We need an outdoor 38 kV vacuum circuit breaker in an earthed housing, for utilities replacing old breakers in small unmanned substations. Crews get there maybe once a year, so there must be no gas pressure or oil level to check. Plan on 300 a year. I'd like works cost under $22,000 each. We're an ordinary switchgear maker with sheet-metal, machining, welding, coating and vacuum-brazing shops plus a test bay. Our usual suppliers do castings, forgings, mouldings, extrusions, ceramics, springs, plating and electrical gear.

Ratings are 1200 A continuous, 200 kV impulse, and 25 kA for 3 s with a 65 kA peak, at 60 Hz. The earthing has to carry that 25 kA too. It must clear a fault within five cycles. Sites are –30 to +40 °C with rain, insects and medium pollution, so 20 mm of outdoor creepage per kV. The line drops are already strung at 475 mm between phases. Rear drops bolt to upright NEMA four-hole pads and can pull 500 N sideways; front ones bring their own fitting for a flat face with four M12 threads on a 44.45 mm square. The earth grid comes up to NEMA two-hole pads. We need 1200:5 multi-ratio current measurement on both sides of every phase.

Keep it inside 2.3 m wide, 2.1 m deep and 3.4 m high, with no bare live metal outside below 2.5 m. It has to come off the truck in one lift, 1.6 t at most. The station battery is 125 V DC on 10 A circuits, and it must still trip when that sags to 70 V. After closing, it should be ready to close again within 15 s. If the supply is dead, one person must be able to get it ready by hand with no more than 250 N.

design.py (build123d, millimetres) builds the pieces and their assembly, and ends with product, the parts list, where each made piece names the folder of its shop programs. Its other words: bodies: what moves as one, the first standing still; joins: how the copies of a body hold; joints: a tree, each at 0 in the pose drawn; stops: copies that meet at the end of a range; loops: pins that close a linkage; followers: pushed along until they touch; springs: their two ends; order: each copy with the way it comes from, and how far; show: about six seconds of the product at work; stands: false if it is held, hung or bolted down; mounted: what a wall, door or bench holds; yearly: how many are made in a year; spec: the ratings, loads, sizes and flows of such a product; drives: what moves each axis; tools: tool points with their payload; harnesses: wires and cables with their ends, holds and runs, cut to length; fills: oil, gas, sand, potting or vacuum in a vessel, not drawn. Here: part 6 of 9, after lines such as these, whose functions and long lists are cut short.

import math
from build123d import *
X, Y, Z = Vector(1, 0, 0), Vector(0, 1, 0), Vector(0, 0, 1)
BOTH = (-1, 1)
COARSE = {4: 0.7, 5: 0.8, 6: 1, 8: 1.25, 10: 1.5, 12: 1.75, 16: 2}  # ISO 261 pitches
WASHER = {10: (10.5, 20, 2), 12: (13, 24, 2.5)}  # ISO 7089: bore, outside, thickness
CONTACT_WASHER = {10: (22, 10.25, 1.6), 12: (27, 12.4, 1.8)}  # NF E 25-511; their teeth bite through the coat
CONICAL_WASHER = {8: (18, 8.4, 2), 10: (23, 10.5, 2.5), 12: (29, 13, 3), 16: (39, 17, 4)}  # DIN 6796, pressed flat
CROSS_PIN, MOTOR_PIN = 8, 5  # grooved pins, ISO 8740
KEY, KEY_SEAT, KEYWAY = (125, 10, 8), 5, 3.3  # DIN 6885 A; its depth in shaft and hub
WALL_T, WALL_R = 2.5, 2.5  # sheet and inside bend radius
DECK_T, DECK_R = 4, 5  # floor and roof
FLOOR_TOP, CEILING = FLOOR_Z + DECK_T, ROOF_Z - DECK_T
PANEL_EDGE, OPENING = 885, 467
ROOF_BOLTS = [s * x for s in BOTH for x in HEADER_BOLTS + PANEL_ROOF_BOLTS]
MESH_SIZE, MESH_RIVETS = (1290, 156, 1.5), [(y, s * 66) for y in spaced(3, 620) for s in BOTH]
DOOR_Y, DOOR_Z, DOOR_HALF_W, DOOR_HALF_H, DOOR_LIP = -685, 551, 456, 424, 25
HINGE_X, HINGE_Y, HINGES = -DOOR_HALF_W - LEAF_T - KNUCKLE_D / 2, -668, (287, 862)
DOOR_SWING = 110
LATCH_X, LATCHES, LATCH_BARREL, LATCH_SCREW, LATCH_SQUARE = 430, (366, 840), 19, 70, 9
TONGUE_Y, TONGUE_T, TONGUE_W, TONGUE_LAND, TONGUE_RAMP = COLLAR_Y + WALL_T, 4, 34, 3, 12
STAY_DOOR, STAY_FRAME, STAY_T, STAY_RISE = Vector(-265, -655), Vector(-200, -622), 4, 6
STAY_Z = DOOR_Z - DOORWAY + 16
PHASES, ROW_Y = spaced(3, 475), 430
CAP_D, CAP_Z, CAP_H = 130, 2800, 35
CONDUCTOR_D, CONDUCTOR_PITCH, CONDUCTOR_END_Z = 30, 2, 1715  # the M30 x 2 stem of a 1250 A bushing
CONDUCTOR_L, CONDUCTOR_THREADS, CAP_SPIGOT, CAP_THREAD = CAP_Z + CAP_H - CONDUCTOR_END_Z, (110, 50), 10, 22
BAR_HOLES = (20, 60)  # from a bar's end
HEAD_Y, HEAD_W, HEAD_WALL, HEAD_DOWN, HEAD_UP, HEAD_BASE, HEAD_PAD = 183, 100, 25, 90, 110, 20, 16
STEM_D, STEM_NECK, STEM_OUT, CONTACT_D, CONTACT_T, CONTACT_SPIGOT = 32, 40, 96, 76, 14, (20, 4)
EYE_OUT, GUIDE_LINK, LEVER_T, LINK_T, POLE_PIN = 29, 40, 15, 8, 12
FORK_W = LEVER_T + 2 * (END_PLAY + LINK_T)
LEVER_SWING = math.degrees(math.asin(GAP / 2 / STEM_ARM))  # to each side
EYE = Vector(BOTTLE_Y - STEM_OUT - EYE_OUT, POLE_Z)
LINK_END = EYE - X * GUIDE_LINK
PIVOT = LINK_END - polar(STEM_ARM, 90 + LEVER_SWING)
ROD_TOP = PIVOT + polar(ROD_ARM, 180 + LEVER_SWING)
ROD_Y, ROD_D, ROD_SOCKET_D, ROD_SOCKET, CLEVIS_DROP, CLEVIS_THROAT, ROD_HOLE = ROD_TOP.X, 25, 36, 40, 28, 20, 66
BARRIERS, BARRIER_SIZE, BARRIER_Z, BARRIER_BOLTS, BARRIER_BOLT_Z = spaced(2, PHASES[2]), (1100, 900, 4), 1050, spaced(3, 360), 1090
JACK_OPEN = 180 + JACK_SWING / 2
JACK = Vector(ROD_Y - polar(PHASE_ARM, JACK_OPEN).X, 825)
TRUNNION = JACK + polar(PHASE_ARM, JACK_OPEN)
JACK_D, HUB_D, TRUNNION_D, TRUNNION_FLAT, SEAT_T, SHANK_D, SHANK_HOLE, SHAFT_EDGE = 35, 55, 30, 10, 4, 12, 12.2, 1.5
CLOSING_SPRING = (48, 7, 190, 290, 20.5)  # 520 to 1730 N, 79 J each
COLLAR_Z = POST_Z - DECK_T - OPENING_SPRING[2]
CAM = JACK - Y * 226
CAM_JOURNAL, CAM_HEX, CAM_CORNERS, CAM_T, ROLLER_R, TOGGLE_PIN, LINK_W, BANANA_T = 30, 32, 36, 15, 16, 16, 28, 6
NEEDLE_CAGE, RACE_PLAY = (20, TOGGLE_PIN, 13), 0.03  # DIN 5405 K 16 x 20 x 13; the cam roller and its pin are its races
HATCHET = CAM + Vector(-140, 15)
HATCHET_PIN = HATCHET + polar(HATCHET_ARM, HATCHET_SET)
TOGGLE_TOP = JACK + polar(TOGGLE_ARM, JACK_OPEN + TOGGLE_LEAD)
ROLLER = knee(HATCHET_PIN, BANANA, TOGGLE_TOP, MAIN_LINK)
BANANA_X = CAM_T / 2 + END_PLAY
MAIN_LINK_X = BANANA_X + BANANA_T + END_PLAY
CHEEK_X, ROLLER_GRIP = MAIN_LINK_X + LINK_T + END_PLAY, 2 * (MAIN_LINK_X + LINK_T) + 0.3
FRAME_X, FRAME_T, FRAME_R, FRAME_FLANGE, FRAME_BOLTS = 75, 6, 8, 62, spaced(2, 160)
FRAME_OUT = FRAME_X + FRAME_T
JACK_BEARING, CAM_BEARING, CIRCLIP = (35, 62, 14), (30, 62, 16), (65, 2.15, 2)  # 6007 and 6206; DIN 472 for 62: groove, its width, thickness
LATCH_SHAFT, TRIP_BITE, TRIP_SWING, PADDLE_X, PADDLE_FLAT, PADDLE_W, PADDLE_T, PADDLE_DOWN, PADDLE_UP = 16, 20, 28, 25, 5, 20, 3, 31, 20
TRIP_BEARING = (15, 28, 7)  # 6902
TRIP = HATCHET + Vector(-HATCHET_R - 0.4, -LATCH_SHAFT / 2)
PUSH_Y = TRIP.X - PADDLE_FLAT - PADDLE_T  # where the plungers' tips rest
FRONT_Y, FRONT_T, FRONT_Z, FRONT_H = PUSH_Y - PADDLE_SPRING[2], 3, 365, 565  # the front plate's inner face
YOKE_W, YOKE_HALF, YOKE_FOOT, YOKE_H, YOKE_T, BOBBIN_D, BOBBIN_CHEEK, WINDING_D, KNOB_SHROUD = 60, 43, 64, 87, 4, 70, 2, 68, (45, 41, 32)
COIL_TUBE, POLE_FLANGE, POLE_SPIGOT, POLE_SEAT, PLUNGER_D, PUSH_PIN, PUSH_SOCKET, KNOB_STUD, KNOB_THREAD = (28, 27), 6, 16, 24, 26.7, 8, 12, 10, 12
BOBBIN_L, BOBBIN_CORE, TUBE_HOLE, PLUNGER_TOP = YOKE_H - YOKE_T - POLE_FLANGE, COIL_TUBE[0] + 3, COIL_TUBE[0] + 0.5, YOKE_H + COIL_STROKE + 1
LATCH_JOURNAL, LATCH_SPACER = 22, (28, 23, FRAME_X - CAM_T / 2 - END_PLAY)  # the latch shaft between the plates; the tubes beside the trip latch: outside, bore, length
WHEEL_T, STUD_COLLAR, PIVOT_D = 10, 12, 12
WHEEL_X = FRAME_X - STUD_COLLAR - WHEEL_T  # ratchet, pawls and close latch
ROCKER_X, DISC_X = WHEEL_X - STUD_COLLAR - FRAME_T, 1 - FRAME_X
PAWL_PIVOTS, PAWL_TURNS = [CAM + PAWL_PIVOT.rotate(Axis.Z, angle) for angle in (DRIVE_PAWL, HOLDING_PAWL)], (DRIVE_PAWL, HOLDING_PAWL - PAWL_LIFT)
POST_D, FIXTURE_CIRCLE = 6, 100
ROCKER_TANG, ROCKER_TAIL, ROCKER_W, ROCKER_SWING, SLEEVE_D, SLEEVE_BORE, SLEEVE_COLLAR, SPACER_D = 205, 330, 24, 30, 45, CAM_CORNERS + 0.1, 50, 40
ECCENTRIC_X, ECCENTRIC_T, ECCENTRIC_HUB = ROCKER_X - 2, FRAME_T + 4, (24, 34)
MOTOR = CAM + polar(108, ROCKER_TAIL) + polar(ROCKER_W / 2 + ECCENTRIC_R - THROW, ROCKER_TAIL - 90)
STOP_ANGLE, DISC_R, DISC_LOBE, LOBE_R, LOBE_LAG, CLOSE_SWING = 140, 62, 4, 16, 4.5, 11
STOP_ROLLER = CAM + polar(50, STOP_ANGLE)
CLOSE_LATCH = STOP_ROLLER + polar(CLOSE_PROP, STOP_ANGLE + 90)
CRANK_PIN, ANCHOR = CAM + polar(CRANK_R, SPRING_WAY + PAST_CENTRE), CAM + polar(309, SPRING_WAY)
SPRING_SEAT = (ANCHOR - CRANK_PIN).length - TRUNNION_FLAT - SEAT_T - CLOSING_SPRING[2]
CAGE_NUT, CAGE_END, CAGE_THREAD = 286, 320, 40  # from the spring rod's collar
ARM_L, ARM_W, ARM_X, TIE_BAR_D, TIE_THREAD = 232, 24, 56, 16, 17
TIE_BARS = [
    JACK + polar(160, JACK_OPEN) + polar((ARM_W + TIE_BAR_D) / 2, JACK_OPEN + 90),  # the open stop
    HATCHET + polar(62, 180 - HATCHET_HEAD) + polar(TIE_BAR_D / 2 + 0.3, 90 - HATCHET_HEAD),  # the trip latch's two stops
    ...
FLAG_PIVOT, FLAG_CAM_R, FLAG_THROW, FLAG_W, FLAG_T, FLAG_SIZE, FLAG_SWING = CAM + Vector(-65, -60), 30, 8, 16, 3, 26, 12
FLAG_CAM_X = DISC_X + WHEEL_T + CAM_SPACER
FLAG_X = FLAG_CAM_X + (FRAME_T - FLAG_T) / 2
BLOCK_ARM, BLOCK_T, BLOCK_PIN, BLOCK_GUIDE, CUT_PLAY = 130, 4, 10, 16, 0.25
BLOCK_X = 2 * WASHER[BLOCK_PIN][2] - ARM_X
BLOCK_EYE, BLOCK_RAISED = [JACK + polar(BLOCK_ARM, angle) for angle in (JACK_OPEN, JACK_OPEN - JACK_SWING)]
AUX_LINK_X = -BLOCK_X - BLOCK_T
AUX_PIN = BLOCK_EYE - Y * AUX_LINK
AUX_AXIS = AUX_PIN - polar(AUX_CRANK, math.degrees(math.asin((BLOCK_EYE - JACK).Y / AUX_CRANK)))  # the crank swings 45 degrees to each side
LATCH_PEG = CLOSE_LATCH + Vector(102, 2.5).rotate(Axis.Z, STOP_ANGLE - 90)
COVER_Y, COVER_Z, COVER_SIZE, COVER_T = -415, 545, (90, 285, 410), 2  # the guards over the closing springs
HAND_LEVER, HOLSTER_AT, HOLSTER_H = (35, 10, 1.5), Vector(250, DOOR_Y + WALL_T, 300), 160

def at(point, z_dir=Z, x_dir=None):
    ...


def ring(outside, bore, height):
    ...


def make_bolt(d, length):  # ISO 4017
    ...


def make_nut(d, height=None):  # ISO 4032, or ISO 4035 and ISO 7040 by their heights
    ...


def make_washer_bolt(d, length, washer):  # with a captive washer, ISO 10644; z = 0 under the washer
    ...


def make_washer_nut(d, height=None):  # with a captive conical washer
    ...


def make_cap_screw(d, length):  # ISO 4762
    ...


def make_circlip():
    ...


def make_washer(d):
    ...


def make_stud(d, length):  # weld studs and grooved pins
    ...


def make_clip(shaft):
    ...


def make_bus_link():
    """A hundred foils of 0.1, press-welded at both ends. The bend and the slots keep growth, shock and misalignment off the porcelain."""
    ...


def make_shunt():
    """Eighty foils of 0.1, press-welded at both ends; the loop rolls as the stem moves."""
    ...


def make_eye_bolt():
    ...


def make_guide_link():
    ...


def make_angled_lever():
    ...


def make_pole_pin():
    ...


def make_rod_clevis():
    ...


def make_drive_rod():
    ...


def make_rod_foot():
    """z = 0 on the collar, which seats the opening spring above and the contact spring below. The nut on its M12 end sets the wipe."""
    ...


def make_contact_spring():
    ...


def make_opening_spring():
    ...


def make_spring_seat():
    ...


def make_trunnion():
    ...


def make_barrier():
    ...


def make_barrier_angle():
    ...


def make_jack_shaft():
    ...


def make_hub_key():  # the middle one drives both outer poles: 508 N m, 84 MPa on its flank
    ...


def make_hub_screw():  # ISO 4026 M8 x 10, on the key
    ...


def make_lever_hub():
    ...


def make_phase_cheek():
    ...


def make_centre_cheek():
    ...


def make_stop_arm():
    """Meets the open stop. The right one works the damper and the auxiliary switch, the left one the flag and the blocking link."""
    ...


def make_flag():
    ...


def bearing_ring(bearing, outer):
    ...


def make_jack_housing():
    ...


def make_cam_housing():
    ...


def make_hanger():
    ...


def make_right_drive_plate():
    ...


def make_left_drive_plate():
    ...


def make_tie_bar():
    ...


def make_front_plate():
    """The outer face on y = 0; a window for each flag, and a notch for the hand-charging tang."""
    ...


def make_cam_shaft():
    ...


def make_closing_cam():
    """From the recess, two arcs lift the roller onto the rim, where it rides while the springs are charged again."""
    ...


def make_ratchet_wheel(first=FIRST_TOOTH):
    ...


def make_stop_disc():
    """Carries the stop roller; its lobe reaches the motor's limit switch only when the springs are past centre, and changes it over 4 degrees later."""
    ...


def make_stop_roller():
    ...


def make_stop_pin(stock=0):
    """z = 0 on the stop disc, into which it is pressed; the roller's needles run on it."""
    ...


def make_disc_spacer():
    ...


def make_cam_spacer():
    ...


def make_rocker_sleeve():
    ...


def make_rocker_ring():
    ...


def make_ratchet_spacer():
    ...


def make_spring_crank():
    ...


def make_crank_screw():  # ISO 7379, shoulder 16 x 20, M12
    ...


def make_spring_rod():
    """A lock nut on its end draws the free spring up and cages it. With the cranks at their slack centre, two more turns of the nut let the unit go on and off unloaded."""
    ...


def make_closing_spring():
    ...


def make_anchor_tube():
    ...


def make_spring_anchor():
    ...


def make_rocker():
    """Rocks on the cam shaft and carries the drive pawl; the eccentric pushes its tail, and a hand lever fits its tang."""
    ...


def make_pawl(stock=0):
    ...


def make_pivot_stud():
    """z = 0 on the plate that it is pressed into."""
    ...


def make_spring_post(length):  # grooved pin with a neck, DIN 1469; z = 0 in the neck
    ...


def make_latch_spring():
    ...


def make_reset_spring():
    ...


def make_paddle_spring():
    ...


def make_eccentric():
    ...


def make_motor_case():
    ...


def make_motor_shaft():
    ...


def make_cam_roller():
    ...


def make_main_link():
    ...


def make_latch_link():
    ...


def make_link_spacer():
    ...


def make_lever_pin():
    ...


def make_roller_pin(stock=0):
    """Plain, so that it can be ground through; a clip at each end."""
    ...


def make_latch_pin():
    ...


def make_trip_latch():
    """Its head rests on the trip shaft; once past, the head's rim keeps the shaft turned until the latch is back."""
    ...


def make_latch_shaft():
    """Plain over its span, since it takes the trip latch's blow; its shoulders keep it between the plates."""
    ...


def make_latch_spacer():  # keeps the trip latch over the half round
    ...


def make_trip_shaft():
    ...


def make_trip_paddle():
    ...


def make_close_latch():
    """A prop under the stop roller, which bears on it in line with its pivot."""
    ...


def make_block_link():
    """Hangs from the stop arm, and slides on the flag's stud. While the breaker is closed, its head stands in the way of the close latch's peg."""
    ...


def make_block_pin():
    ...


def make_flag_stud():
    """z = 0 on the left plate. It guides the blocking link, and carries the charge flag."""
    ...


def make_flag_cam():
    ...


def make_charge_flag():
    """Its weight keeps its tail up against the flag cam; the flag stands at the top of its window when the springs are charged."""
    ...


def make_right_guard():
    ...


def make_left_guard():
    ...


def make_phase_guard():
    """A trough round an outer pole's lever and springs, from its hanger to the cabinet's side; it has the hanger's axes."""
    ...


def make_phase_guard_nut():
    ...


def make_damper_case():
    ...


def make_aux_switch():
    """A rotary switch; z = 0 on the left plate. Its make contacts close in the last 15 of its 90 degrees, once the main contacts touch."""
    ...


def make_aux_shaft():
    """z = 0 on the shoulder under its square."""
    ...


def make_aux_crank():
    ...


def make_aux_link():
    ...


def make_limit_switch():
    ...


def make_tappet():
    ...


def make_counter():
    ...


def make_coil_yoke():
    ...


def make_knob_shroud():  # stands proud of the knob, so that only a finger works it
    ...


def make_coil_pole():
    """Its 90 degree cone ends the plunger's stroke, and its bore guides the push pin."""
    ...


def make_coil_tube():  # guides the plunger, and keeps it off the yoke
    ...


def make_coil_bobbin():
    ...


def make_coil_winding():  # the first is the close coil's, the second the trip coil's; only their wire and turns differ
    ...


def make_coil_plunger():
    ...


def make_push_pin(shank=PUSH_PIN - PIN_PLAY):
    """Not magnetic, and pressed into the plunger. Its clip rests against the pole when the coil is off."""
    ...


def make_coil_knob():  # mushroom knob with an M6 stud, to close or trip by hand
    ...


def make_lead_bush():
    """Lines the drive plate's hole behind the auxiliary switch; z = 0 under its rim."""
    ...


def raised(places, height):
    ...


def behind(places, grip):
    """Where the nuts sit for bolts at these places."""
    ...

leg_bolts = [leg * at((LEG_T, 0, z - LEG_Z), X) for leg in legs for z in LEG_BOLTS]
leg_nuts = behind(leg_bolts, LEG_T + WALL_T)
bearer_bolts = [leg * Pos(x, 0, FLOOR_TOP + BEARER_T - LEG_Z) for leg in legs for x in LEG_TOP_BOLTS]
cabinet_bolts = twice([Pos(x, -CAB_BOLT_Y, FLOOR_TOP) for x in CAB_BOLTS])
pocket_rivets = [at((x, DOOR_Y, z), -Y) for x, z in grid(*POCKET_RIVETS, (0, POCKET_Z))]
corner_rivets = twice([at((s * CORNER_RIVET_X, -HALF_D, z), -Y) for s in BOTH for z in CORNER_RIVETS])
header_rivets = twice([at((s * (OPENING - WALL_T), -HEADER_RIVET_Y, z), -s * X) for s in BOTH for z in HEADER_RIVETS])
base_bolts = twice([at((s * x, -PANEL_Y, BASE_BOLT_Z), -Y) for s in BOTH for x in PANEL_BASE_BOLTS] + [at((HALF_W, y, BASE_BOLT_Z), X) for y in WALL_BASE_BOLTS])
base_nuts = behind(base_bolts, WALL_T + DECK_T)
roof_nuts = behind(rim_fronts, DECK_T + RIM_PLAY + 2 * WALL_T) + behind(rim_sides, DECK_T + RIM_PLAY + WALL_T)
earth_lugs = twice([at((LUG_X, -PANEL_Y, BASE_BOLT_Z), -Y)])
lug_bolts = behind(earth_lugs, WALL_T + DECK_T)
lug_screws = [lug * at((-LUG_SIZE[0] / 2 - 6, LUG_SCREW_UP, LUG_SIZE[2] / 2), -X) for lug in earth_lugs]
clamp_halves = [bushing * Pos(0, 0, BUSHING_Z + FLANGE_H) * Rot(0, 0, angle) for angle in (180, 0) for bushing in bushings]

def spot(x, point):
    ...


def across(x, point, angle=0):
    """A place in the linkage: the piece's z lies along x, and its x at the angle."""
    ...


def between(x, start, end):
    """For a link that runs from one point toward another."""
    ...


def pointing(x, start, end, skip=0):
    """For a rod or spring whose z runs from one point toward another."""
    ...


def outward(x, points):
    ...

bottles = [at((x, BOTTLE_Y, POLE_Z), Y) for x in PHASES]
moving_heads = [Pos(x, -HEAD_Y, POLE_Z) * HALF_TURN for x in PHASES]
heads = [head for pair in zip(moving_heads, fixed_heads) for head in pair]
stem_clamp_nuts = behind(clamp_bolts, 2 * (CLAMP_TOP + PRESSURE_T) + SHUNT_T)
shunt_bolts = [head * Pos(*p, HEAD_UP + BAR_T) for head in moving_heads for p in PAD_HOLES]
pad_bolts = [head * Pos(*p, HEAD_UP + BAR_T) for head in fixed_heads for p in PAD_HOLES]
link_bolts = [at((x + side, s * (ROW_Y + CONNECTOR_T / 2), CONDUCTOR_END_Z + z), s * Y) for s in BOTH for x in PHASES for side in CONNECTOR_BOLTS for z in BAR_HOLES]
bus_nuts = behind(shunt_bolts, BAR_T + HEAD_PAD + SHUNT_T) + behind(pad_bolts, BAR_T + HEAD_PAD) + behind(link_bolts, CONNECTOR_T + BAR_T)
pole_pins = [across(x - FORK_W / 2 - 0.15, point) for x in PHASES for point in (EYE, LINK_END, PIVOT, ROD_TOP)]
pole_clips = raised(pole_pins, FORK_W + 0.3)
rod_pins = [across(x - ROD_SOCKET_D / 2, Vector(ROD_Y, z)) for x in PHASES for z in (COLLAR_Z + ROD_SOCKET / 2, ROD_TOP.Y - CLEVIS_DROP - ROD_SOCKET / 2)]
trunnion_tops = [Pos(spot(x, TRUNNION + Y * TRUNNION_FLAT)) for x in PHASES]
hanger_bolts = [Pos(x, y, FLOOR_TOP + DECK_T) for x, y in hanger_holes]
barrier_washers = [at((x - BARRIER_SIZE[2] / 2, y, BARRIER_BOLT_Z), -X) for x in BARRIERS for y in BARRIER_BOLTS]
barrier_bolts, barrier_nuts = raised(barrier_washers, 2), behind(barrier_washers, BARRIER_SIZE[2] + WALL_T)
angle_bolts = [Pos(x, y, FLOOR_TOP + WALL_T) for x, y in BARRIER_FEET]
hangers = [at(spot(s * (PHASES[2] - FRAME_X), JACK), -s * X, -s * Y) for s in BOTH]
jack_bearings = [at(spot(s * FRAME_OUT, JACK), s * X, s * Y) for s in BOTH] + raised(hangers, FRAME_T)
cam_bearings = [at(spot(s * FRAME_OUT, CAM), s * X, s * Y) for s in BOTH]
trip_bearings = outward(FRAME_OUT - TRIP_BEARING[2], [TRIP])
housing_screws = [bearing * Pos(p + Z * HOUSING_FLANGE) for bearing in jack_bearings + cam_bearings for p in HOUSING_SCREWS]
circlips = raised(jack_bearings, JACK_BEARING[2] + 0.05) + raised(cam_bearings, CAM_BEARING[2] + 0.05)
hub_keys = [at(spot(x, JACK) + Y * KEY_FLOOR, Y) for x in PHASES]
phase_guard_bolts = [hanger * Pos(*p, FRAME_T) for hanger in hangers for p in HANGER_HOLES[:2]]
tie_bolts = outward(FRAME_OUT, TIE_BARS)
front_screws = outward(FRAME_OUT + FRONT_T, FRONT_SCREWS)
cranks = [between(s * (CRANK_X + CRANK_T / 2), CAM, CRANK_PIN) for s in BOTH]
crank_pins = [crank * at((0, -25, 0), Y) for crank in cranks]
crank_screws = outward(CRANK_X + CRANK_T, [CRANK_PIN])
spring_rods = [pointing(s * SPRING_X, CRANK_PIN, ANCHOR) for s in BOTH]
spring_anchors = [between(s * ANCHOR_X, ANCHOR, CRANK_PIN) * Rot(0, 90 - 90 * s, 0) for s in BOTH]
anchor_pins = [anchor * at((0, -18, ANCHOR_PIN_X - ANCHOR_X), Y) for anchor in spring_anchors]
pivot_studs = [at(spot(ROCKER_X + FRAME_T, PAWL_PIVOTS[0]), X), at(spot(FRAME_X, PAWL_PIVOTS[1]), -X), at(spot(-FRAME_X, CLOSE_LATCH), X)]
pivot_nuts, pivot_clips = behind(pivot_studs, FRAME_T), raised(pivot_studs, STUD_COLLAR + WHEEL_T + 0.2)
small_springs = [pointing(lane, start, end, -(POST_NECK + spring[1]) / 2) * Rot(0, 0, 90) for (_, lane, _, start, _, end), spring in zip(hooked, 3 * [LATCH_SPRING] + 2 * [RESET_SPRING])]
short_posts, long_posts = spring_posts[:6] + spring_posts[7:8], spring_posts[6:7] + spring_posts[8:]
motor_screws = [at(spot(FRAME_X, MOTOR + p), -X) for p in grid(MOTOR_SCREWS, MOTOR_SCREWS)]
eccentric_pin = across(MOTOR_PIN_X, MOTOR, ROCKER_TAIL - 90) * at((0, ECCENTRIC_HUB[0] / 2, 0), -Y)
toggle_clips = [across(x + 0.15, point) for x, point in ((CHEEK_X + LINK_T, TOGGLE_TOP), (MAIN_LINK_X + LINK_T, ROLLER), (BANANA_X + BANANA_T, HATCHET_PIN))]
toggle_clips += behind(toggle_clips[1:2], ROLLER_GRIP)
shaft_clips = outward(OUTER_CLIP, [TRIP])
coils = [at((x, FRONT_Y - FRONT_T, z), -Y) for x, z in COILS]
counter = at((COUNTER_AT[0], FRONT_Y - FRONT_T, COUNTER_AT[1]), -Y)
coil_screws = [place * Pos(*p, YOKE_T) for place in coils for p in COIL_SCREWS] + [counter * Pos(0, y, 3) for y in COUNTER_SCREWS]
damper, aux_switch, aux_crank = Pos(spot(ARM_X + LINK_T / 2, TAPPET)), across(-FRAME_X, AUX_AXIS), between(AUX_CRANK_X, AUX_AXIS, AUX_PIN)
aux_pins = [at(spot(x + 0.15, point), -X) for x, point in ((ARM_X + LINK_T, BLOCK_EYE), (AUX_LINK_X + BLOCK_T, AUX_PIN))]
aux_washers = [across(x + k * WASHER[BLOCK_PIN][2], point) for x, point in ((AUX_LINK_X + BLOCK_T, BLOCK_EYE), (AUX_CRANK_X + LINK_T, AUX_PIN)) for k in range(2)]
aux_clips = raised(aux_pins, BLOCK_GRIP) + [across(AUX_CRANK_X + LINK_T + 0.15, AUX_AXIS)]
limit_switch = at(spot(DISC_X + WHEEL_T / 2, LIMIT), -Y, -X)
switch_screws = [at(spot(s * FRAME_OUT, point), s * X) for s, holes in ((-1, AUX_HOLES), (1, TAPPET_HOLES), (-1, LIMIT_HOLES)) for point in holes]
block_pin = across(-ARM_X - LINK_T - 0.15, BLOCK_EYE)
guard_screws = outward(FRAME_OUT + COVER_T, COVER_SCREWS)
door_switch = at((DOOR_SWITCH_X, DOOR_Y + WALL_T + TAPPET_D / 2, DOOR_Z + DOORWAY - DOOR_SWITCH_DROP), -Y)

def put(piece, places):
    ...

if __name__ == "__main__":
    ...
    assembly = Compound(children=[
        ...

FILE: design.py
        *put(make_washer_nut(8, 8), stem_clamp_nuts),  # Stem clamp nut
        *put(make_shunt(), moving_heads),  # Shunt
        *put(make_bus_link(), raised(heads, HEAD_UP)),  # Bus link
        *put(make_washer_bolt(12, 55, CONICAL_WASHER[12]), shunt_bolts + pad_bolts),  # Bus bolt
        *put(make_washer_bolt(12, 70, CONICAL_WASHER[12]), link_bolts),  # Connector bolt
        *put(make_washer_nut(12), bus_nuts),  # Bus nut
        *put(make_eye_bolt(), [at(spot(x, EYE), Y) for x in PHASES]),  # Eye bolt
        *put(make_nut(16, 8), behind(bottles, STEM_OUT)),  # Eye nut
        *put(make_guide_link(), [across(x + side, LINK_END) for x in PHASES for side in (-FORK_W / 2, FORK_W / 2 - LINK_T)]),  # Guide link
        *put(make_angled_lever(), [across(x, PIVOT, LEVER_SWING) for x in PHASES]),  # Angled lever
        *put(make_pole_pin(), pole_pins),  # Pole pin
        *put(make_clip(POLE_PIN), pole_clips),  # Pole clip
        *put(make_rod_clevis(), [Pos(spot(x, ROD_TOP)) for x in PHASES]),  # Rod clevis
        *put(make_drive_rod(), [Pos(x, ROD_Y, COLLAR_Z) for x in PHASES]),  # Drive rod
        *put(make_rod_foot(), [Pos(x, ROD_Y, COLLAR_Z) for x in PHASES]),  # Rod foot
        *put(make_stud(CROSS_PIN, ROD_SOCKET_D), rod_pins),  # Rod pin
        *put(make_opening_spring(), [Pos(x, ROD_Y, COLLAR_Z) for x in PHASES]),  # Opening spring
        *put(make_contact_spring(), raised(trunnion_tops, SEAT_T)),  # Contact spring
        *put(make_spring_seat(), trunnion_tops + raised(spring_rods, SPRING_SEAT + CLOSING_SPRING[2])),  # Spring seat
        *put(make_trunnion(), [across(x, TRUNNION, 90) for x in PHASES]),  # Trunnion
        *put(make_nut(12, 14.4), behind(trunnion_tops, 2 * TRUNNION_FLAT)),  # Wipe nut
        *put(make_barrier(), [at((x - BARRIER_SIZE[2] / 2, 0, BARRIER_Z + BARRIER_SIZE[1] / 2), X) for x in BARRIERS]),  # Barrier
        *put(make_barrier_angle(), [Pos(x, 0, FLOOR_TOP) for x in BARRIERS]),  # Barrier angle
        *put(ring(24, 8.4, 2), barrier_washers),  # Barrier washer
        *put(make_bolt(8, 20), barrier_bolts),  # Barrier bolt
        *put(make_nut(8), barrier_nuts),  # Barrier nut
        *put(make_bolt(8, 20), angle_bolts),  # Angle bolt
        *put(make_nut(8), behind(angle_bolts, WALL_T + DECK_T)),  # Angle nut
        across(0, JACK) * make_jack_shaft(),  # Jack shaft-1
        *put(make_lever_hub(), [across(x, JACK) for x in PHASES]),  # Lever hub
        *put(make_hub_key(), hub_keys),  # Hub key
        *put(make_hub_screw(), raised(hub_keys, KEY[2] + 10)),  # Hub screw
        *put(make_phase_cheek(), [across(x + side, JACK, JACK_OPEN) for x in PHASES[::2] for side in (-CHEEK_X - LINK_T, CHEEK_X)]),  # Phase cheek
        *put(make_centre_cheek(), [across(x, JACK, JACK_OPEN) for x in (-CHEEK_X - LINK_T, CHEEK_X)]),  # Centre cheek
        *put(make_stop_arm(), [across(x, JACK, JACK_OPEN) for x in (-ARM_X - LINK_T, ARM_X)]),  # Stop arm
        pointing(-ARM_X, JACK, TRUNNION, ARM_L) * make_flag(),  # Flag-1
        *put(make_hanger(), hangers),  # Hanger
        *put(make_bolt(10, 30), hanger_bolts),  # Hanger bolt
        *put(make_nut(10), behind(hanger_bolts, 2 * DECK_T + FRAME_T)),  # Hanger nut
        *put(bearing_ring(JACK_BEARING, False), jack_bearings),  # Jack bearing inner ring
        *put(bearing_ring(JACK_BEARING, True), jack_bearings),  # Jack bearing outer ring
        *put(make_jack_housing(), jack_bearings),  # Jack housing
        *put(bearing_ring(CAM_BEARING, False), cam_bearings),  # Cam bearing inner ring
        *put(bearing_ring(CAM_BEARING, True), cam_bearings),  # Cam bearing outer ring
        *put(make_cam_housing(), cam_bearings),  # Cam housing
        *put(make_cap_screw(6, 14), housing_screws),  # Housing screw
        *put(make_circlip(), circlips),  # Bearing circlip
        across(-FRAME_X, JACK) * make_left_drive_plate(),  # Left drive plate-1
        across(FRAME_X, JACK) * make_right_drive_plate(),  # Right drive plate-1
        *put(make_tie_bar(), [across(0, point) for point in TIE_BARS]),  # Tie bar
        *put(make_bolt(8, 20), tie_bolts),  # Tie bolt
        Pos(0, FRONT_Y - FRONT_T, FRONT_Z) * make_front_plate(),  # Front plate-1
        *put(make_cap_screw(6, 8), front_screws),  # Front screw
        between(0, CAM, CRANK_PIN) * make_cam_shaft(),  # Cam shaft-1
        across(0, CAM) * make_closing_cam(),  # Closing cam-1
        across(WHEEL_X, CAM) * make_ratchet_wheel(),  # Ratchet wheel-1
        across(DISC_X, CAM) * make_stop_disc(),  # Stop disc-1
        across(DISC_X + WHEEL_T + 0.15, STOP_ROLLER) * make_stop_roller(),  # Stop roller-1
        across(DISC_X + WHEEL_T, STOP_ROLLER) * make_stop_pin(),  # Stop pin-1
        across(-FRAME_OUT, CAM) * make_disc_spacer(),  # Disc spacer-1
        *put(make_cam_spacer(), [across(x, CAM) for x in (DISC_X + WHEEL_T, FLAG_CAM_X + FRAME_T)]),  # Cam spacer
        across(FLAG_CAM_X, CAM) * make_flag_cam(),  # Flag cam-1
        across(CAM_T / 2, CAM) * make_rocker_sleeve(),  # Rocker sleeve-1
        across(ROCKER_X + FRAME_T + 0.2, CAM) * make_rocker_ring(),  # Rocker ring-1
        across(WHEEL_X + WHEEL_T, CAM) * make_ratchet_spacer(),  # Ratchet spacer-1
        *put(make_spring_crank(), cranks),  # Spring crank
        *put(make_stud(CROSS_PIN, 50), crank_pins),  # Crank pin
        *put(make_crank_screw(), crank_screws),  # Crank screw
        *put(make_spring_rod(), spring_rods),  # Spring rod
        *put(make_closing_spring(), raised(spring_rods, SPRING_SEAT)),  # Closing spring
        *put(make_nut(12, 14.4), raised(spring_rods, SPRING_SEAT + CAGE_NUT)),  # Cage nut
        between(0, ANCHOR, CRANK_PIN) * make_anchor_tube(),  # Anchor tube-1
        *put(make_spring_anchor(), spring_anchors),  # Spring anchor
        *put(make_stud(CROSS_PIN, 36), anchor_pins),  # Anchor pin
        across(ROCKER_X, CAM) * make_rocker(),  # Rocker-1
        *put(make_pawl(), [across(WHEEL_X, pivot, angle) for pivot, angle in zip(PAWL_PIVOTS, PAWL_TURNS)]),  # Pawl
        *put(make_pivot_stud(), pivot_studs),  # Pivot stud
        *put(make_nut(10), pivot_nuts),  # Pivot nut
        *put(make_clip(PIVOT_D), pivot_clips),  # Pivot clip
        *put(make_latch_spring(), small_springs[:3]),  # Latch spring
        *put(make_reset_spring(), small_springs[3:]),  # Reset spring
        *put(make_spring_post(20), short_posts),  # Short post
        *put(make_spring_post(50), long_posts),  # Long post
        across(FRAME_OUT, MOTOR) * make_motor_case(),  # Motor case-1
        across(FRAME_OUT, MOTOR, ROCKER_TAIL - 90) * make_motor_shaft(),  # Motor shaft-1
        *put(make_bolt(6, 16), motor_screws),  # Motor screw
        across(ECCENTRIC_X, MOTOR, ROCKER_TAIL - 90) * make_eccentric(),  # Eccentric-1
        eccentric_pin * make_stud(MOTOR_PIN, ECCENTRIC_HUB[0]),  # Eccentric pin-1
        across(-CAM_T / 2, ROLLER) * make_cam_roller(),  # Cam roller-1
        across(-NEEDLE_CAGE[2] / 2, ROLLER) * ring(*NEEDLE_CAGE),  # Needle cage-1
        *put(make_main_link(), [between(x, TOGGLE_TOP, ROLLER) for x in (-MAIN_LINK_X - LINK_T, MAIN_LINK_X)]),  # Main link
        *put(make_latch_link(), [between(x, HATCHET_PIN, ROLLER) for x in (-BANANA_X - BANANA_T, BANANA_X)]),  # Latch link
        across(-MAIN_LINK_X, TOGGLE_TOP) * make_link_spacer(),  # Link spacer-1
        across(-CHEEK_X - LINK_T - 0.15, TOGGLE_TOP) * make_lever_pin(),  # Lever pin-1
        across(-ROLLER_GRIP / 2, ROLLER) * make_roller_pin(),  # Roller pin-1
        across(-BANANA_X - BANANA_T - 0.15, HATCHET_PIN) * make_latch_pin(),  # Latch pin-1
        *put(make_clip(TOGGLE_PIN), toggle_clips),  # Toggle clip
        across(0, HATCHET) * make_trip_latch(),  # Trip latch-1
        across(0, HATCHET) * make_latch_shaft(),  # Latch shaft-1
        *put(make_latch_spacer(), outward(FRAME_X - LATCH_SPACER[2], [HATCHET])),  # Latch spacer

        across(0, TRIP) * make_trip_shaft(),  # Trip shaft-1
        *put(bearing_ring(TRIP_BEARING, False), trip_bearings),  # Trip bearing inner ring
        *put(bearing_ring(TRIP_BEARING, True), trip_bearings),  # Trip bearing outer ring
        *put(make_clip(LATCH_SHAFT), shaft_clips),  # Shaft clip
        at((PADDLE_X, PUSH_Y + PADDLE_T, TRIP.Y), -Y) * make_trip_paddle(),  # Trip paddle-1
        at((PADDLE_X, PUSH_Y, TRIP.Y), -Y) * make_cap_screw(5, 12),  # Paddle screw-1
        at((PADDLE_X, FRONT_Y, TRIP.Y + PADDLE_UP), Y) * make_paddle_spring(),  # Paddle spring-1
        at((PADDLE_X, FRONT_Y - FRONT_T, TRIP.Y + PADDLE_UP), Y) * make_stud(POST_D, 14),  # Spring peg-1
        across(-WHEEL_X - WHEEL_T, CLOSE_LATCH) * make_close_latch(),  # Close latch-1
        across(-WHEEL_X - WHEEL_T, LATCH_PEG) * make_stud(POST_D, 18),  # Latch peg-1
        between(BLOCK_X, BLOCK_EYE, FLAG_PIVOT) * make_block_link(),  # Block link-1
        block_pin * make_block_pin(),  # Block pin-1
        *put(make_washer(BLOCK_PIN), [across(k * WASHER[BLOCK_PIN][2] - ARM_X, BLOCK_EYE) for k in range(2)]),  # Block washer
        across(BLOCK_X + BLOCK_T + 0.15, BLOCK_EYE) * make_clip(BLOCK_PIN),  # Block clip-1
        across(-FRAME_X, FLAG_PIVOT) * make_flag_stud(),  # Flag stud-1
        at(spot(-FRAME_OUT, FLAG_PIVOT), -X) * make_bolt(8, 20),  # Flag bolt-1
        across(BLOCK_X + BLOCK_T + 0.2, FLAG_PIVOT) * make_clip(BLOCK_GUIDE),  # Guide clip-1
        across(FLAG_X, FLAG_PIVOT) * make_charge_flag(),  # Charge flag-1
        across(FLAG_X + FLAG_T + 0.2, FLAG_PIVOT) * make_clip(BLOCK_PIN),  # Flag clip-1
        Pos(-FRAME_OUT, COVER_Y, COVER_Z) * make_left_guard(),  # Left guard-1
        Pos(FRAME_OUT, COVER_Y, COVER_Z) * make_right_guard(),  # Right guard-1
        *put(make_cap_screw(6, 8), guard_screws),  # Guard screw
        *put(make_phase_guard(), hangers),  # Phase guard
        *put(make_phase_guard_nut(), behind(phase_guard_bolts, FRAME_T + COVER_T)),  # Phase guard nut
        *put(make_bolt(6, 16), phase_guard_bolts),  # Phase guard bolt
        *put(make_coil_yoke(), coils),  # Coil yoke
        *put(make_knob_shroud(), raised(coils, YOKE_H)),  # Knob shroud
        *put(make_coil_pole(), coils),  # Coil pole
        *put(make_coil_tube(), raised(coils, POLE_FLANGE)),  # Coil tube
        *put(make_coil_bobbin(), raised(coils, POLE_FLANGE)),  # Coil bobbin
        *put(make_coil_winding(), raised(coils, POLE_FLANGE + BOBBIN_CHEEK)),  # Coil winding
        *put(make_coil_plunger(), coils),  # Coil plunger
        *put(make_push_pin(), coils),  # Push pin
        *put(make_clip(PUSH_PIN), behind(coils, FRONT_T)),  # Push clip
        coils[0] * Pos(0, 0, PLUNGER_TOP) * make_coil_knob(),  # Close knob-1
        coils[1] * Pos(0, 0, PLUNGER_TOP) * make_coil_knob(),  # Trip knob-1
        counter * make_counter(),  # Counter-1
        *put(make_cap_screw(5, 8), coil_screws),  # Coil screw
        damper * make_damper_case(),  # Damper case-1
        damper * make_tappet(),  # Damper rod-1
        aux_switch * make_aux_switch(),  # Auxiliary switch-1
        at(spot(-FRAME_OUT, AUX_AXIS), -X) * make_lead_bush(),  # Lead bush-1
        aux_crank * make_aux_shaft(),  # Auxiliary shaft-1
        aux_crank * make_aux_crank(),  # Auxiliary crank-1
        between(AUX_LINK_X, BLOCK_EYE, AUX_PIN) * make_aux_link(),  # Auxiliary link-1
        *put(make_block_pin(), aux_pins),  # Auxiliary pin
        *put(make_washer(BLOCK_PIN), aux_washers),  # Auxiliary washer
        *put(make_clip(BLOCK_PIN), aux_clips),  # Auxiliary clip
        limit_switch * make_limit_switch(),  # Limit switch-1
        limit_switch * make_tappet(),  # Limit plunger-1
        *put(make_cap_screw(5, 16), switch_screws),  # Switch screw
    ])

# ---------------------------------------------------------------- product
GREY, STEEL, STAINLESS, COPPER, EPDM = "#dbd9d0 paint", "mild steel S235", "stainless steel 304", "copper ETP", "rubber EPDM"
CASE_STEEL, SHAFT_STEEL, ZINC, BLACK, YELLOW = "case-hardening steel 16MnCr5", "alloy steel 42CrMo4", "zinc steel", "blackened steel", "#e6c01e paint"
SIDES = list(enumerate(BOTH, 1))
A2 = {"material": STAINLESS, "finish": "stainless steel"}
TOOTHED = "toothed contact washer NF E 25-511"


def made(material, finish, *pieces, **more):
    return {piece: {"folder": piece.lower().replace(" ", "_"), "material": material, "finish": finish, **more} for piece in pieces}


def bought(name, *pieces, **more):
    return {piece: {"bought": name, **more} for piece in pieces}


def thread(male, d, pitch, start, end, x=0, y=0):
    return {"male": male, "d": d, "pitch": pitch, "from": [x, y, start], "to": [x, y, end]}


def washer_bolts(d, length, washer, kind, *pieces, material="steel", finish=ZINC):
    return bought(f"hexagon bolt M{d}x{length} with captive {kind}", *pieces, material=material, finish=finish, threads=[thread(True, d, COARSE[d], 0, washer[2] - length)])


def washer_nuts(d, kind, height, *pieces):
    t = CONICAL_WASHER[d][2]
    return bought(f"{kind} M{d} with captive conical washer DIN 6796", *pieces, material="steel", finish=ZINC, threads=[thread(False, d, COARSE[d], t, t + height)])


def copies(piece, count, first=1):
    return [f"{piece}-{first + k}" for k in range(count)]


def share(piece, count, k):
    """The copies that belong to the k-th of several like units."""
    return copies(piece, count, count * (k - 1) + 1)


def joined(how, base, *others):
    return [[base, other, how] for other in others]


def step(names, way=None, travel=60):
    names = [names] if isinstance(names, str) else names
    return {"put": names, "from": [round(v, 5) for v in way], "travel": travel} if way else {"put": names}


def led(names, *moves):
    """A step whose way out is several straight moves."""
    return {**step(names), "path": [[round(v, 3) for v in move] for move in moves]}


def group(name, *steps):
    return {"group": name, "steps": list(steps)}


def fasten(piece, places, travel=40, only=None):
    """Steps that bring each copy in along its own axis, one step for each direction."""
    ways = {}
    for name, place in zip(copies(piece, len(places)), places):
        if only is None or name in only:
            ways.setdefault(tuple(round(v, 5) + 0 for v in (place * Pos(Z)).position - place.position), []).append(name)
    return [step(names, way, travel) for way, names in ways.items()]


housing_pieces = {
    **made(STEEL, "#dcc395 paint", "Skid"),
    **made(STEEL, GREY, "Leg", "Foot plate", "Head plate", "Gusset", "Cabinet front", "Cabinet back", "Cabinet side", "Cabinet bottom", "Collar", "Door", "Pocket", "Hinge post",
           "Stay bracket", "Stay block", "Stay brace", "Floor", "Bearer", "Sill", "Side wall", "Left panel", "Right panel", "Header", "Access panel", "Handle",
           "Handle rose", "Panel stiffener", "Hood", "Hood lid", "Filter tray",
           "Breather cowl", "Breather frame", "Wall wireway", "Riser", "Heater seat", "Hinge leaf", "Lever holster", "Panel boss", "Switch bracket",
           "Long lacing bar", "Short lacing bar"),
    **made(STAINLESS, GREY, "Roof", "Roof rib", "Lifting lug", "Bushing pad", "CT ring", "Earth screen", "Roof wireway", "Earth plate"),
    **made(STAINLESS, "stainless steel", "Earth pad", "Latch tongue", "Stay pin", "Rating plate", "Earth boss", "Roof boss", "Floor boss", "Rim packing"),
    **made(COPPER, "tin", "Upper bond", "Lower bond"),
    **made(STEEL, ZINC, "Door stay"),
    **made(STAINLESS, "stainless steel", "Frame knuckle", "Door knuckle", folder="knuckle"),
    **made("foam", "black rubber", "Door seal", "Jamb gasket", "Roof gasket"),  # closed-cell EPDM sponge
    **made(EPDM, "black rubber", "Flange gasket", "Clamp cushion"),
    **made(EPDM, "black rubber", "Cap gasket", "Tail cushion", folder="end_cushion"),
    **made("brass C360", "brass", "Earth lug", "Thrust washer", "Hinge pin"),
    **made("PET", "#e6d52e plastic", "Warning label"),
    **made("PET", "white plastic", "Tag"),
    **made("porcelain", "#58574b glaze", "Porcelain"),
    **made(COPPER, "tin", "Bushing cap", threads=[thread(False, CONDUCTOR_D, CONDUCTOR_PITCH, -CAP_SPIGOT, CAP_H)]),
    **made(COPPER, "silver", "Stud connector", threads=[thread(False, CONDUCTOR_D, CONDUCTOR_PITCH, 0, sum(BAR_HOLES))]),
    **made(COPPER, "silver", "Conductor", threads=[thread(True, CONDUCTOR_D, CONDUCTOR_PITCH, 0, CONDUCTOR_THREADS[0]),
                                                   thread(True, CONDUCTOR_D, CONDUCTOR_PITCH, CONDUCTOR_L, CONDUCTOR_L - CONDUCTOR_THREADS[1])]),
    **made(COPPER, "tin", "Terminal foot", "Terminal barrel", "Terminal spade"),
    **made("aluminium 6061-T6", "aluminium", "Clamp ring"),
    **made("grain-oriented electrical steel", "steel", "CT core"),
    **made("copper winding", "#2b2b2b plastic", "CT winding"),
    **made("GPO-3 laminate", "#a3362c plastic", "CT plate", "Gasket stop"),
    **bought("weld stud M16x30", "Foot stud", material=STEEL, finish=ZINC, threads=[thread(True, 16, 2, 4, 30)]),
    **bought("weld stud M12x60", "Clamp stud", material=STAINLESS, finish="stainless steel", threads=[thread(True, 12, 1.75, 4, 60)]),
    **bought("weld stud M10x110", "CT stud", material=STAINLESS, finish="stainless steel", threads=[thread(True, 10, 1.5, 70, 110)]),
    **bought("quarter-turn lever latch, padlockable", "Latch body", material="zinc", finish="#8f8875 paint", grams=160, threads=[thread(False, 5, 0.8, 0, 8.5, 0, -LATCH_SCREW)]),
    **bought("quarter-turn lever latch, padlockable", "Latch handle", material="zinc", finish="#8f8875 paint", grams=210,
             threads=[thread(False, 6, 1, DOOR_Y - TONGUE_Y - TONGUE_T + 0.3, DOOR_Y - TONGUE_Y + 12)]),
    **bought("coated tie wire 1.6 x 200", "Tag tie", material=STEEL, finish="black plastic"),
    **bought("filter mat G3, 15 thick", "Filter mat", material="foam", finish="dark grey plastic", grams=60),
    **bought("filter mat G3, 15 thick, 150 square", "Breather mat", material="foam", finish="dark grey plastic", grams=10),
    **bought("ISO4017 M12x25", "Leg bolt"), **bought("ISO4017 M12x35", "Bearer bolt"),
    **bought("ISO4017 M10x20", "Cabinet bolt"), **bought("ISO4017 M8x25", "Lug screw"),
    **bought("ISO4017 M6x12", "Tongue screw"), **bought("ISO4017 M6x10", "Filter screw"), **bought("ISO4762 M5x10", "Latch screw"),
    **bought("ISO4032 M16", "Foot nut"), **bought("ISO4032 M12", "Leg nut", "Bearer nut", "Clamp nut"), **bought("ISO4032 M10", "CT nut"),
    **bought("self-clinching nut M10, knurled", "Roof nut", "Cabinet nut", material=STEEL, finish=ZINC, threads=[thread(False, 10, 1.5, -2.2, 7.5)]),
    **bought("ISO4035 M30x2", "Conductor nut", material="brass C360", finish="brass"),  # no steel ring round a phase
    **washer_bolts(10, 25, CONTACT_WASHER[10], TOOTHED, "Roof bolt", "Base bolt"), **washer_bolts(10, 20, CONTACT_WASHER[10], TOOTHED, "Access bolt"),
    **washer_bolts(12, 20, CONTACT_WASHER[12], TOOTHED, "Lug bolt"),
    **bought("serrated flange nut DIN 6923 M10", "Base nut", material="steel", finish=ZINC, threads=[thread(False, 10, 1.5, 0, 10)]),
    **bought("ISO4017 M12x35", "Bond bolt", **A2), **bought("ISO4032 M12", "Bond nut", **A2),
    **bought("conical washer DIN 6796 for M12, stainless", "Bond washer", material="stainless spring steel 301", finish="stainless steel"),
    **washer_bolts(10, 30, CONICAL_WASHER[10], "conical washer DIN 6796, stainless", "Terminal bolt", **A2),
    **bought("insect screen, stainless wire mesh with 0.8 openings, framed", "Vent screen", **A2, grams=900),
    **bought("disc spring DIN 2093 63 x 31 x 2.5", "Disc spring", material="stainless spring steel 301", finish="stainless steel"),
    **bought("RIVET 4x4", "Pocket rivet", "Screen rivet"), **bought("RIVET 6x5", "Corner rivet"), **bought("RIVET 5x5", "Header rivet"), **bought("RIVET 6x4.5", "Hood rivet"),
    **bought("DIN6799 8", "Hinge clip", "Stay clip"),
}
door_bodies = {
    "door": ["Door-1", "Pocket-1", "Rating plate-1", "Stay bracket-1", "Stay pin-1", "Stay clip-1", "Earth boss-2", "Earth lock washer-2", "Earth bolt-2",
             *copies("Door seal", 4), *copies("Pocket rivet", 4),
             *copies("Hinge leaf", 2), *copies("Door knuckle", 2), *copies("Latch body", 2), *copies("Latch screw", 2), "Hand lever-1", "Lever holster-1", "Strap clip-2"],
    "stay": ["Door stay-1"],
    "door switch": ["Door plunger-1"],
    **{f"handle {k}": [f"Latch handle-{k}", f"Latch tongue-{k}", f"Tongue screw-{k}"] for k in (1, 2)},
}
roof_nut_walls = [("Header" if abs(x) < OPENING else "Left panel" if x < 0 else "Right panel") + f"-{k}" for k in (1,
                                                                                                                   2) for x in ROOF_BOLTS] + [f"Side wall-{k}" for k in (1, 2) for _ in ROOF_BOLTS]
housing_joins = [
    *[join for k in range(1, 5) for join in joined("weld", f"Leg-{k}", f"Foot plate-{k}", f"Head plate-{k}", f"Gusset-{k}") + joined("weld", f"Head plate-{k}", f"Gusset-{k}")],
    ["Earth pad-1", "Leg-2", "weld"], ["Earth pad-2", "Leg-3", "weld"],
    *joined("weld", "Cabinet bottom-1", "Cabinet front-1", "Cabinet back-1", *copies("Cabinet side", 2)),
    *joined("weld", "Cabinet front-1", *copies("Cabinet side", 2), *copies("Collar", 4), *copies("Hinge post", 2)),
    *joined("weld", "Cabinet back-1", *copies("Cabinet side", 2)),
    *joined("weld", "Cabinet back-1", *copies("Breather frame", 2)), *joined("weld", "Side wall-2", "Wall wireway-1", "Riser-1"),  # spot and stitch welds
    ["Heater seat-1", "Cabinet bottom-1", "weld"], ["Heater seat-2", "Floor-1", "weld"], *[[f"Breather mat-{k}", f"Breather frame-{k}", "rests"] for k in (1, 2)],
    ["Stay block-1", "Collar-3", "weld"], ["Stay pin-2", "Stay block-1", "weld"], ["Stay pin-1", "Stay bracket-1", "weld"],
    *joined("weld", "Stay brace-1", "Cabinet front-1", "Cabinet bottom-1"),
    *joined("weld", "Door-1", "Stay bracket-1", "Lever holster-1", *copies("Hinge leaf", 2)), ["Hand lever-1", "Lever holster-1", "rests"],
    *joined("glue", "Door-1", "Rating plate-1", *copies("Door seal", 4)),
    *joined("weld", "Floor-1", *copies("Bearer", 2), *copies("Sill", 2), *copies("Floor boss", 2), *copies("Earth plate", 2)),
    *[[f"Earth plate-{k}", boss, "weld"] for k, boss in enumerate(copies("Floor boss", 2) + copies("Roof boss", 2), 1)],
    *joined("weld", "Roof-1", *copies("Roof rib", 2), *copies("Lifting lug", 4), *copies("Roof boss", 2), *copies("Earth plate", 2, 3), *copies("Bushing pad", 6), *copies("CT ring", 6), *copies("Roof wireway", 2)),
    *[join for k in range(1, 7) for join in joined("weld", f"Bushing pad-{k}", *share("Clamp stud", 4, k)) + joined("weld", f"CT ring-{k}", f"Earth screen-{k}", *share("CT stud", 3, k))],
    *joined("glue", "Roof-1", *copies("Roof gasket", 4)),
    *[join for k in (1, 2) for join in (
        *joined("weld", f"Skid-{k}", *share("Foot stud", 2, k)), *joined("weld", f"Hinge post-{k}", f"Frame knuckle-{k}", f"Frame knuckle-{k + 2}"),
        [f"Door knuckle-{k}", f"Hinge leaf-{k}", "weld"],
        *joined("weld", f"Access panel-{k}", *share("Handle rose", 4, k), *share("Panel stiffener", 2, k)),
        *joined("weld", f"Hood lid-{k}", f"Hood-{k}", f"Side wall-{k}"), [f"Filter mat-{k}", f"Filter tray-{k}", "rests"],
        [f"Jamb gasket-{2 * k - 1}", f"Left panel-{k}", "glue"], [f"Jamb gasket-{2 * k}", f"Right panel-{k}", "glue"])],
    *[join for k in range(1, 5) for join in joined("weld", f"Handle-{k}", *share("Handle rose", 2, k))],
    ["Warning label-1", "Access panel-1", "glue"], ["Tag tie-1", "Handle-2", "linked"], ["Tag-1", "Tag tie-1", "linked"],
    *[[f"Bushing cap-{k}", f"Conductor-{k}", "solder"] for k in range(1, 7)], *[[f"CT winding-{k}", f"CT core-{k}", "glue"] for k in range(1, 7)],
    *[[f"{soft}-{k}", f"{hard}-{k}", "glue"] for k in range(1, 7)
      for soft, hard in (("Flange gasket", "Bushing pad"), ("Gasket stop", "Bushing pad"), ("Cap gasket", "Bushing cap"), ("Tail cushion", "Thrust washer"))],
    *[[f"Clamp cushion-{k}", f"Clamp ring-{k}", "glue"] for k, _ in enumerate(clamp_halves, 1)],
    *[[nut, wall, "press"] for nut, wall in zip(copies("Roof nut", len(roof_nuts)), roof_nut_walls)],
    *joined("press", "Cabinet front-1", *share("Cabinet nut", 4, 1)), *joined("press", "Cabinet back-1", *share("Cabinet nut", 4, 2)),
    *[[f"Terminal {piece}-{k}", f"Terminal barrel-{k}", "solder"] for k in (1, 2, 3) for piece in ("spade", "foot")],  # silver braze, by torch
]
door_joints = [
    {"name": "door", "type": "hinge", "on": "frame", "moves": "door", "at": [HINGE_X, HINGE_Y, DOOR_Z], "axis": [0, 0, -1], "range": [0, DOOR_SWING],
     "after": {"handle 1": 90, "handle 2": 90}, "holds_by": "hand"},
    {"name": "stay", "type": "hinge", "on": "door", "moves": "stay", "at": list(STAY_DOOR + Z * (STAY_Z + STAY_RISE)), "axis": [0, 0, 1]},
    {"name": "door switch", "type": "slide", "on": "frame", "moves": "door switch", "at": list(door_switch.position), "axis": [0, -1, 0], "range": [0, DISC_LOBE]},
    *[{"name": f"handle {k}", "type": "hinge", "on": "door", "moves": f"handle {k}", "at": [LATCH_X, DOOR_Y, z], "axis": [0, 1, 0], "range": [0, 90],
       "holds_by": [f"Latch body-{k}", f"Latch handle-{k}"]} for k, z in enumerate(LATCHES, 1)],
]
door_stops = [{"joint": "door", "at": DOOR_SWING, "between": ["Door stay-1", "Stay pin-2"]}]
door_loops = [{"between": ["stay", "frame"], "type": "slot", "at": list(STAY_FRAME + Z * (STAY_Z + STAY_RISE)), "axis": [0, 0, 1], "along": list((STAY_FRAME - STAY_DOOR).normalized())}]

stand_order = [
    step("Cabinet bottom-1"), step("Heater seat-1", Z), step("Cabinet side-1", X), step("Cabinet side-2", -X),
    group("back", step("Cabinet back-1"), step(copies("Breather frame", 2), Y), step(share("Cabinet nut", 4, 2), -Z)), step("@back", Y),
    group("front", step("Cabinet front-1"), step(share("Cabinet nut", 4, 1), -Z)), step("@front", -Y),
    *[step(name, -Y) for name in copies("Collar", 4)], step(copies("Hinge post", 2), -Y), step(copies("Frame knuckle", 4), -Y), step("Stay block-1", Z), step("Stay pin-2", Z),
    led("Stay brace-1", Y * 100, Z * 950), step("Switch bracket-1", -Y, 200),
    *[part for k, pad in ((1, 0), (2, 1), (3, 2), (4, 0)) for part in (
        group(f"leg {k}", step(f"Leg-{k}"), step(f"Foot plate-{k}", -Z), step(f"Head plate-{k}", Z), step(f"Gusset-{k}", X if k < 3 else -X), *[step(f"Earth pad-{pad}", Y)] * bool(pad)),
        step(f"@leg {k}", X if k < 3 else -X))],
    *fasten("Leg bolt", leg_bolts), *fasten("Leg nut", leg_nuts),
    *[part for k in (1, 2) for part in (group(f"skid {k}", step(f"Skid-{k}"), step(share("Foot stud", 2, k), Z)), step(f"@skid {k}", -Z))],
    *[step(share("Foot nut", 2, k), Z) for k in (1, 2)],
]
door_order = [
    group("door", step("Door-1"), step(copies("Hinge leaf", 2), -X), step(copies("Door knuckle", 2), -X), step("Stay bracket-1", Y), step("Stay pin-1", Z, 20),
          step(["Earth boss-2", "Lever holster-1"], Y), step(["Pocket-1", "Strap clip-2"], Y), step("Earth lock washer-2", Y), step("Earth bolt-2", Y),
          led("Hand lever-1", Z * (HOLSTER_H + 10), Y * 60), *fasten("Pocket rivet", pocket_rivets),
          *[step(name, Y) for name in copies("Door seal", 4)], *[step([f"Latch body-{k}", f"Latch handle-{k}"], -Y) for k in (1, 2)], step(copies("Latch screw", 2), Y)),
    led("Door stay-1", Z * 20, -Y * 400), {**step("@door", -Y, 120), "aside": {"Door stay-1": [0, 0, 10]}},  # the stay is lifted over the door's pin
    step(copies("Hinge pin", 2), -Z, 115), step(copies("Hinge clip", 4), -X, 20),
    *[led(copies(piece, 2), Y * 25, X * 120) for piece in ("Latch tongue", "Tongue screw")], led(copies("Stay clip", 2), -X * 20, Y * 150),
]
floor_steps = [step("Floor-1"), step([*copies("Bearer", 2), *copies("Floor boss", 2), "Heater seat-2"], Z), step(copies("Earth plate", 2), Z), step("Short lacing bar-1", Z), step("Sill-1", -Y), step("Sill-2", Y)]
floor_fixing = [*fasten("Bearer bolt", bearer_bolts), *[step(share("Bearer nut", 4, k), -Z) for k in (1, 2)], *fasten("Cabinet bolt", cabinet_bolts)]
wireway_steps, riser_bush_steps = [step(["Wall wireway-1", "Riser-1", "Short lacing bar-2"], X)], [step("Riser bush-1", -Z), led("Riser bush-2", Z * 14, X * 100)]
wall_order = [
    *[part for k, s in SIDES for part in (
        group(f"face {k}", step(f"Header-{k}"), step(f"Left panel-{k}", -s * Y), step(f"Right panel-{k}", -s * Y),
              *fasten("Header rivet", header_rivets, only=share("Header rivet", 4, k)), step(share("Roof nut", 6, k), -s * Y), step(share("Jamb gasket", 2, k), -Z, 1000)),
        step(f"@face {k}", s * Y))],
    *[part for k, s in SIDES for part in (
        group(f"hood {k}", step(f"Hood-{k}"), step(f"Hood lid-{k}", Z)),
        group(f"wall {k}", step(f"Side wall-{k}"), *(wireway_steps * (s > 0)), step(share("Roof nut", 6, k + 2), s * X),
              step(f"Vent screen-{k}", -s * X), step(share("Screen rivet", len(MESH_RIVETS), k), -s * X), step(f"@hood {k}", -s * X), step(share("Hood rivet", 4, k), -s * X),
              *(riser_bush_steps * (s > 0))),
        step(f"@wall {k}", -s * X, 150))],
    *fasten("Corner rivet", corner_rivets), *fasten("Base bolt", base_bolts), *fasten("Base nut", base_nuts, 100),
    *fasten("Earth lug", earth_lugs), *fasten("Lug bolt", lug_bolts, 100), *fasten("Lug screw", lug_screws, 25), step(copies("Upper bond", 2), -Y, 100),
]
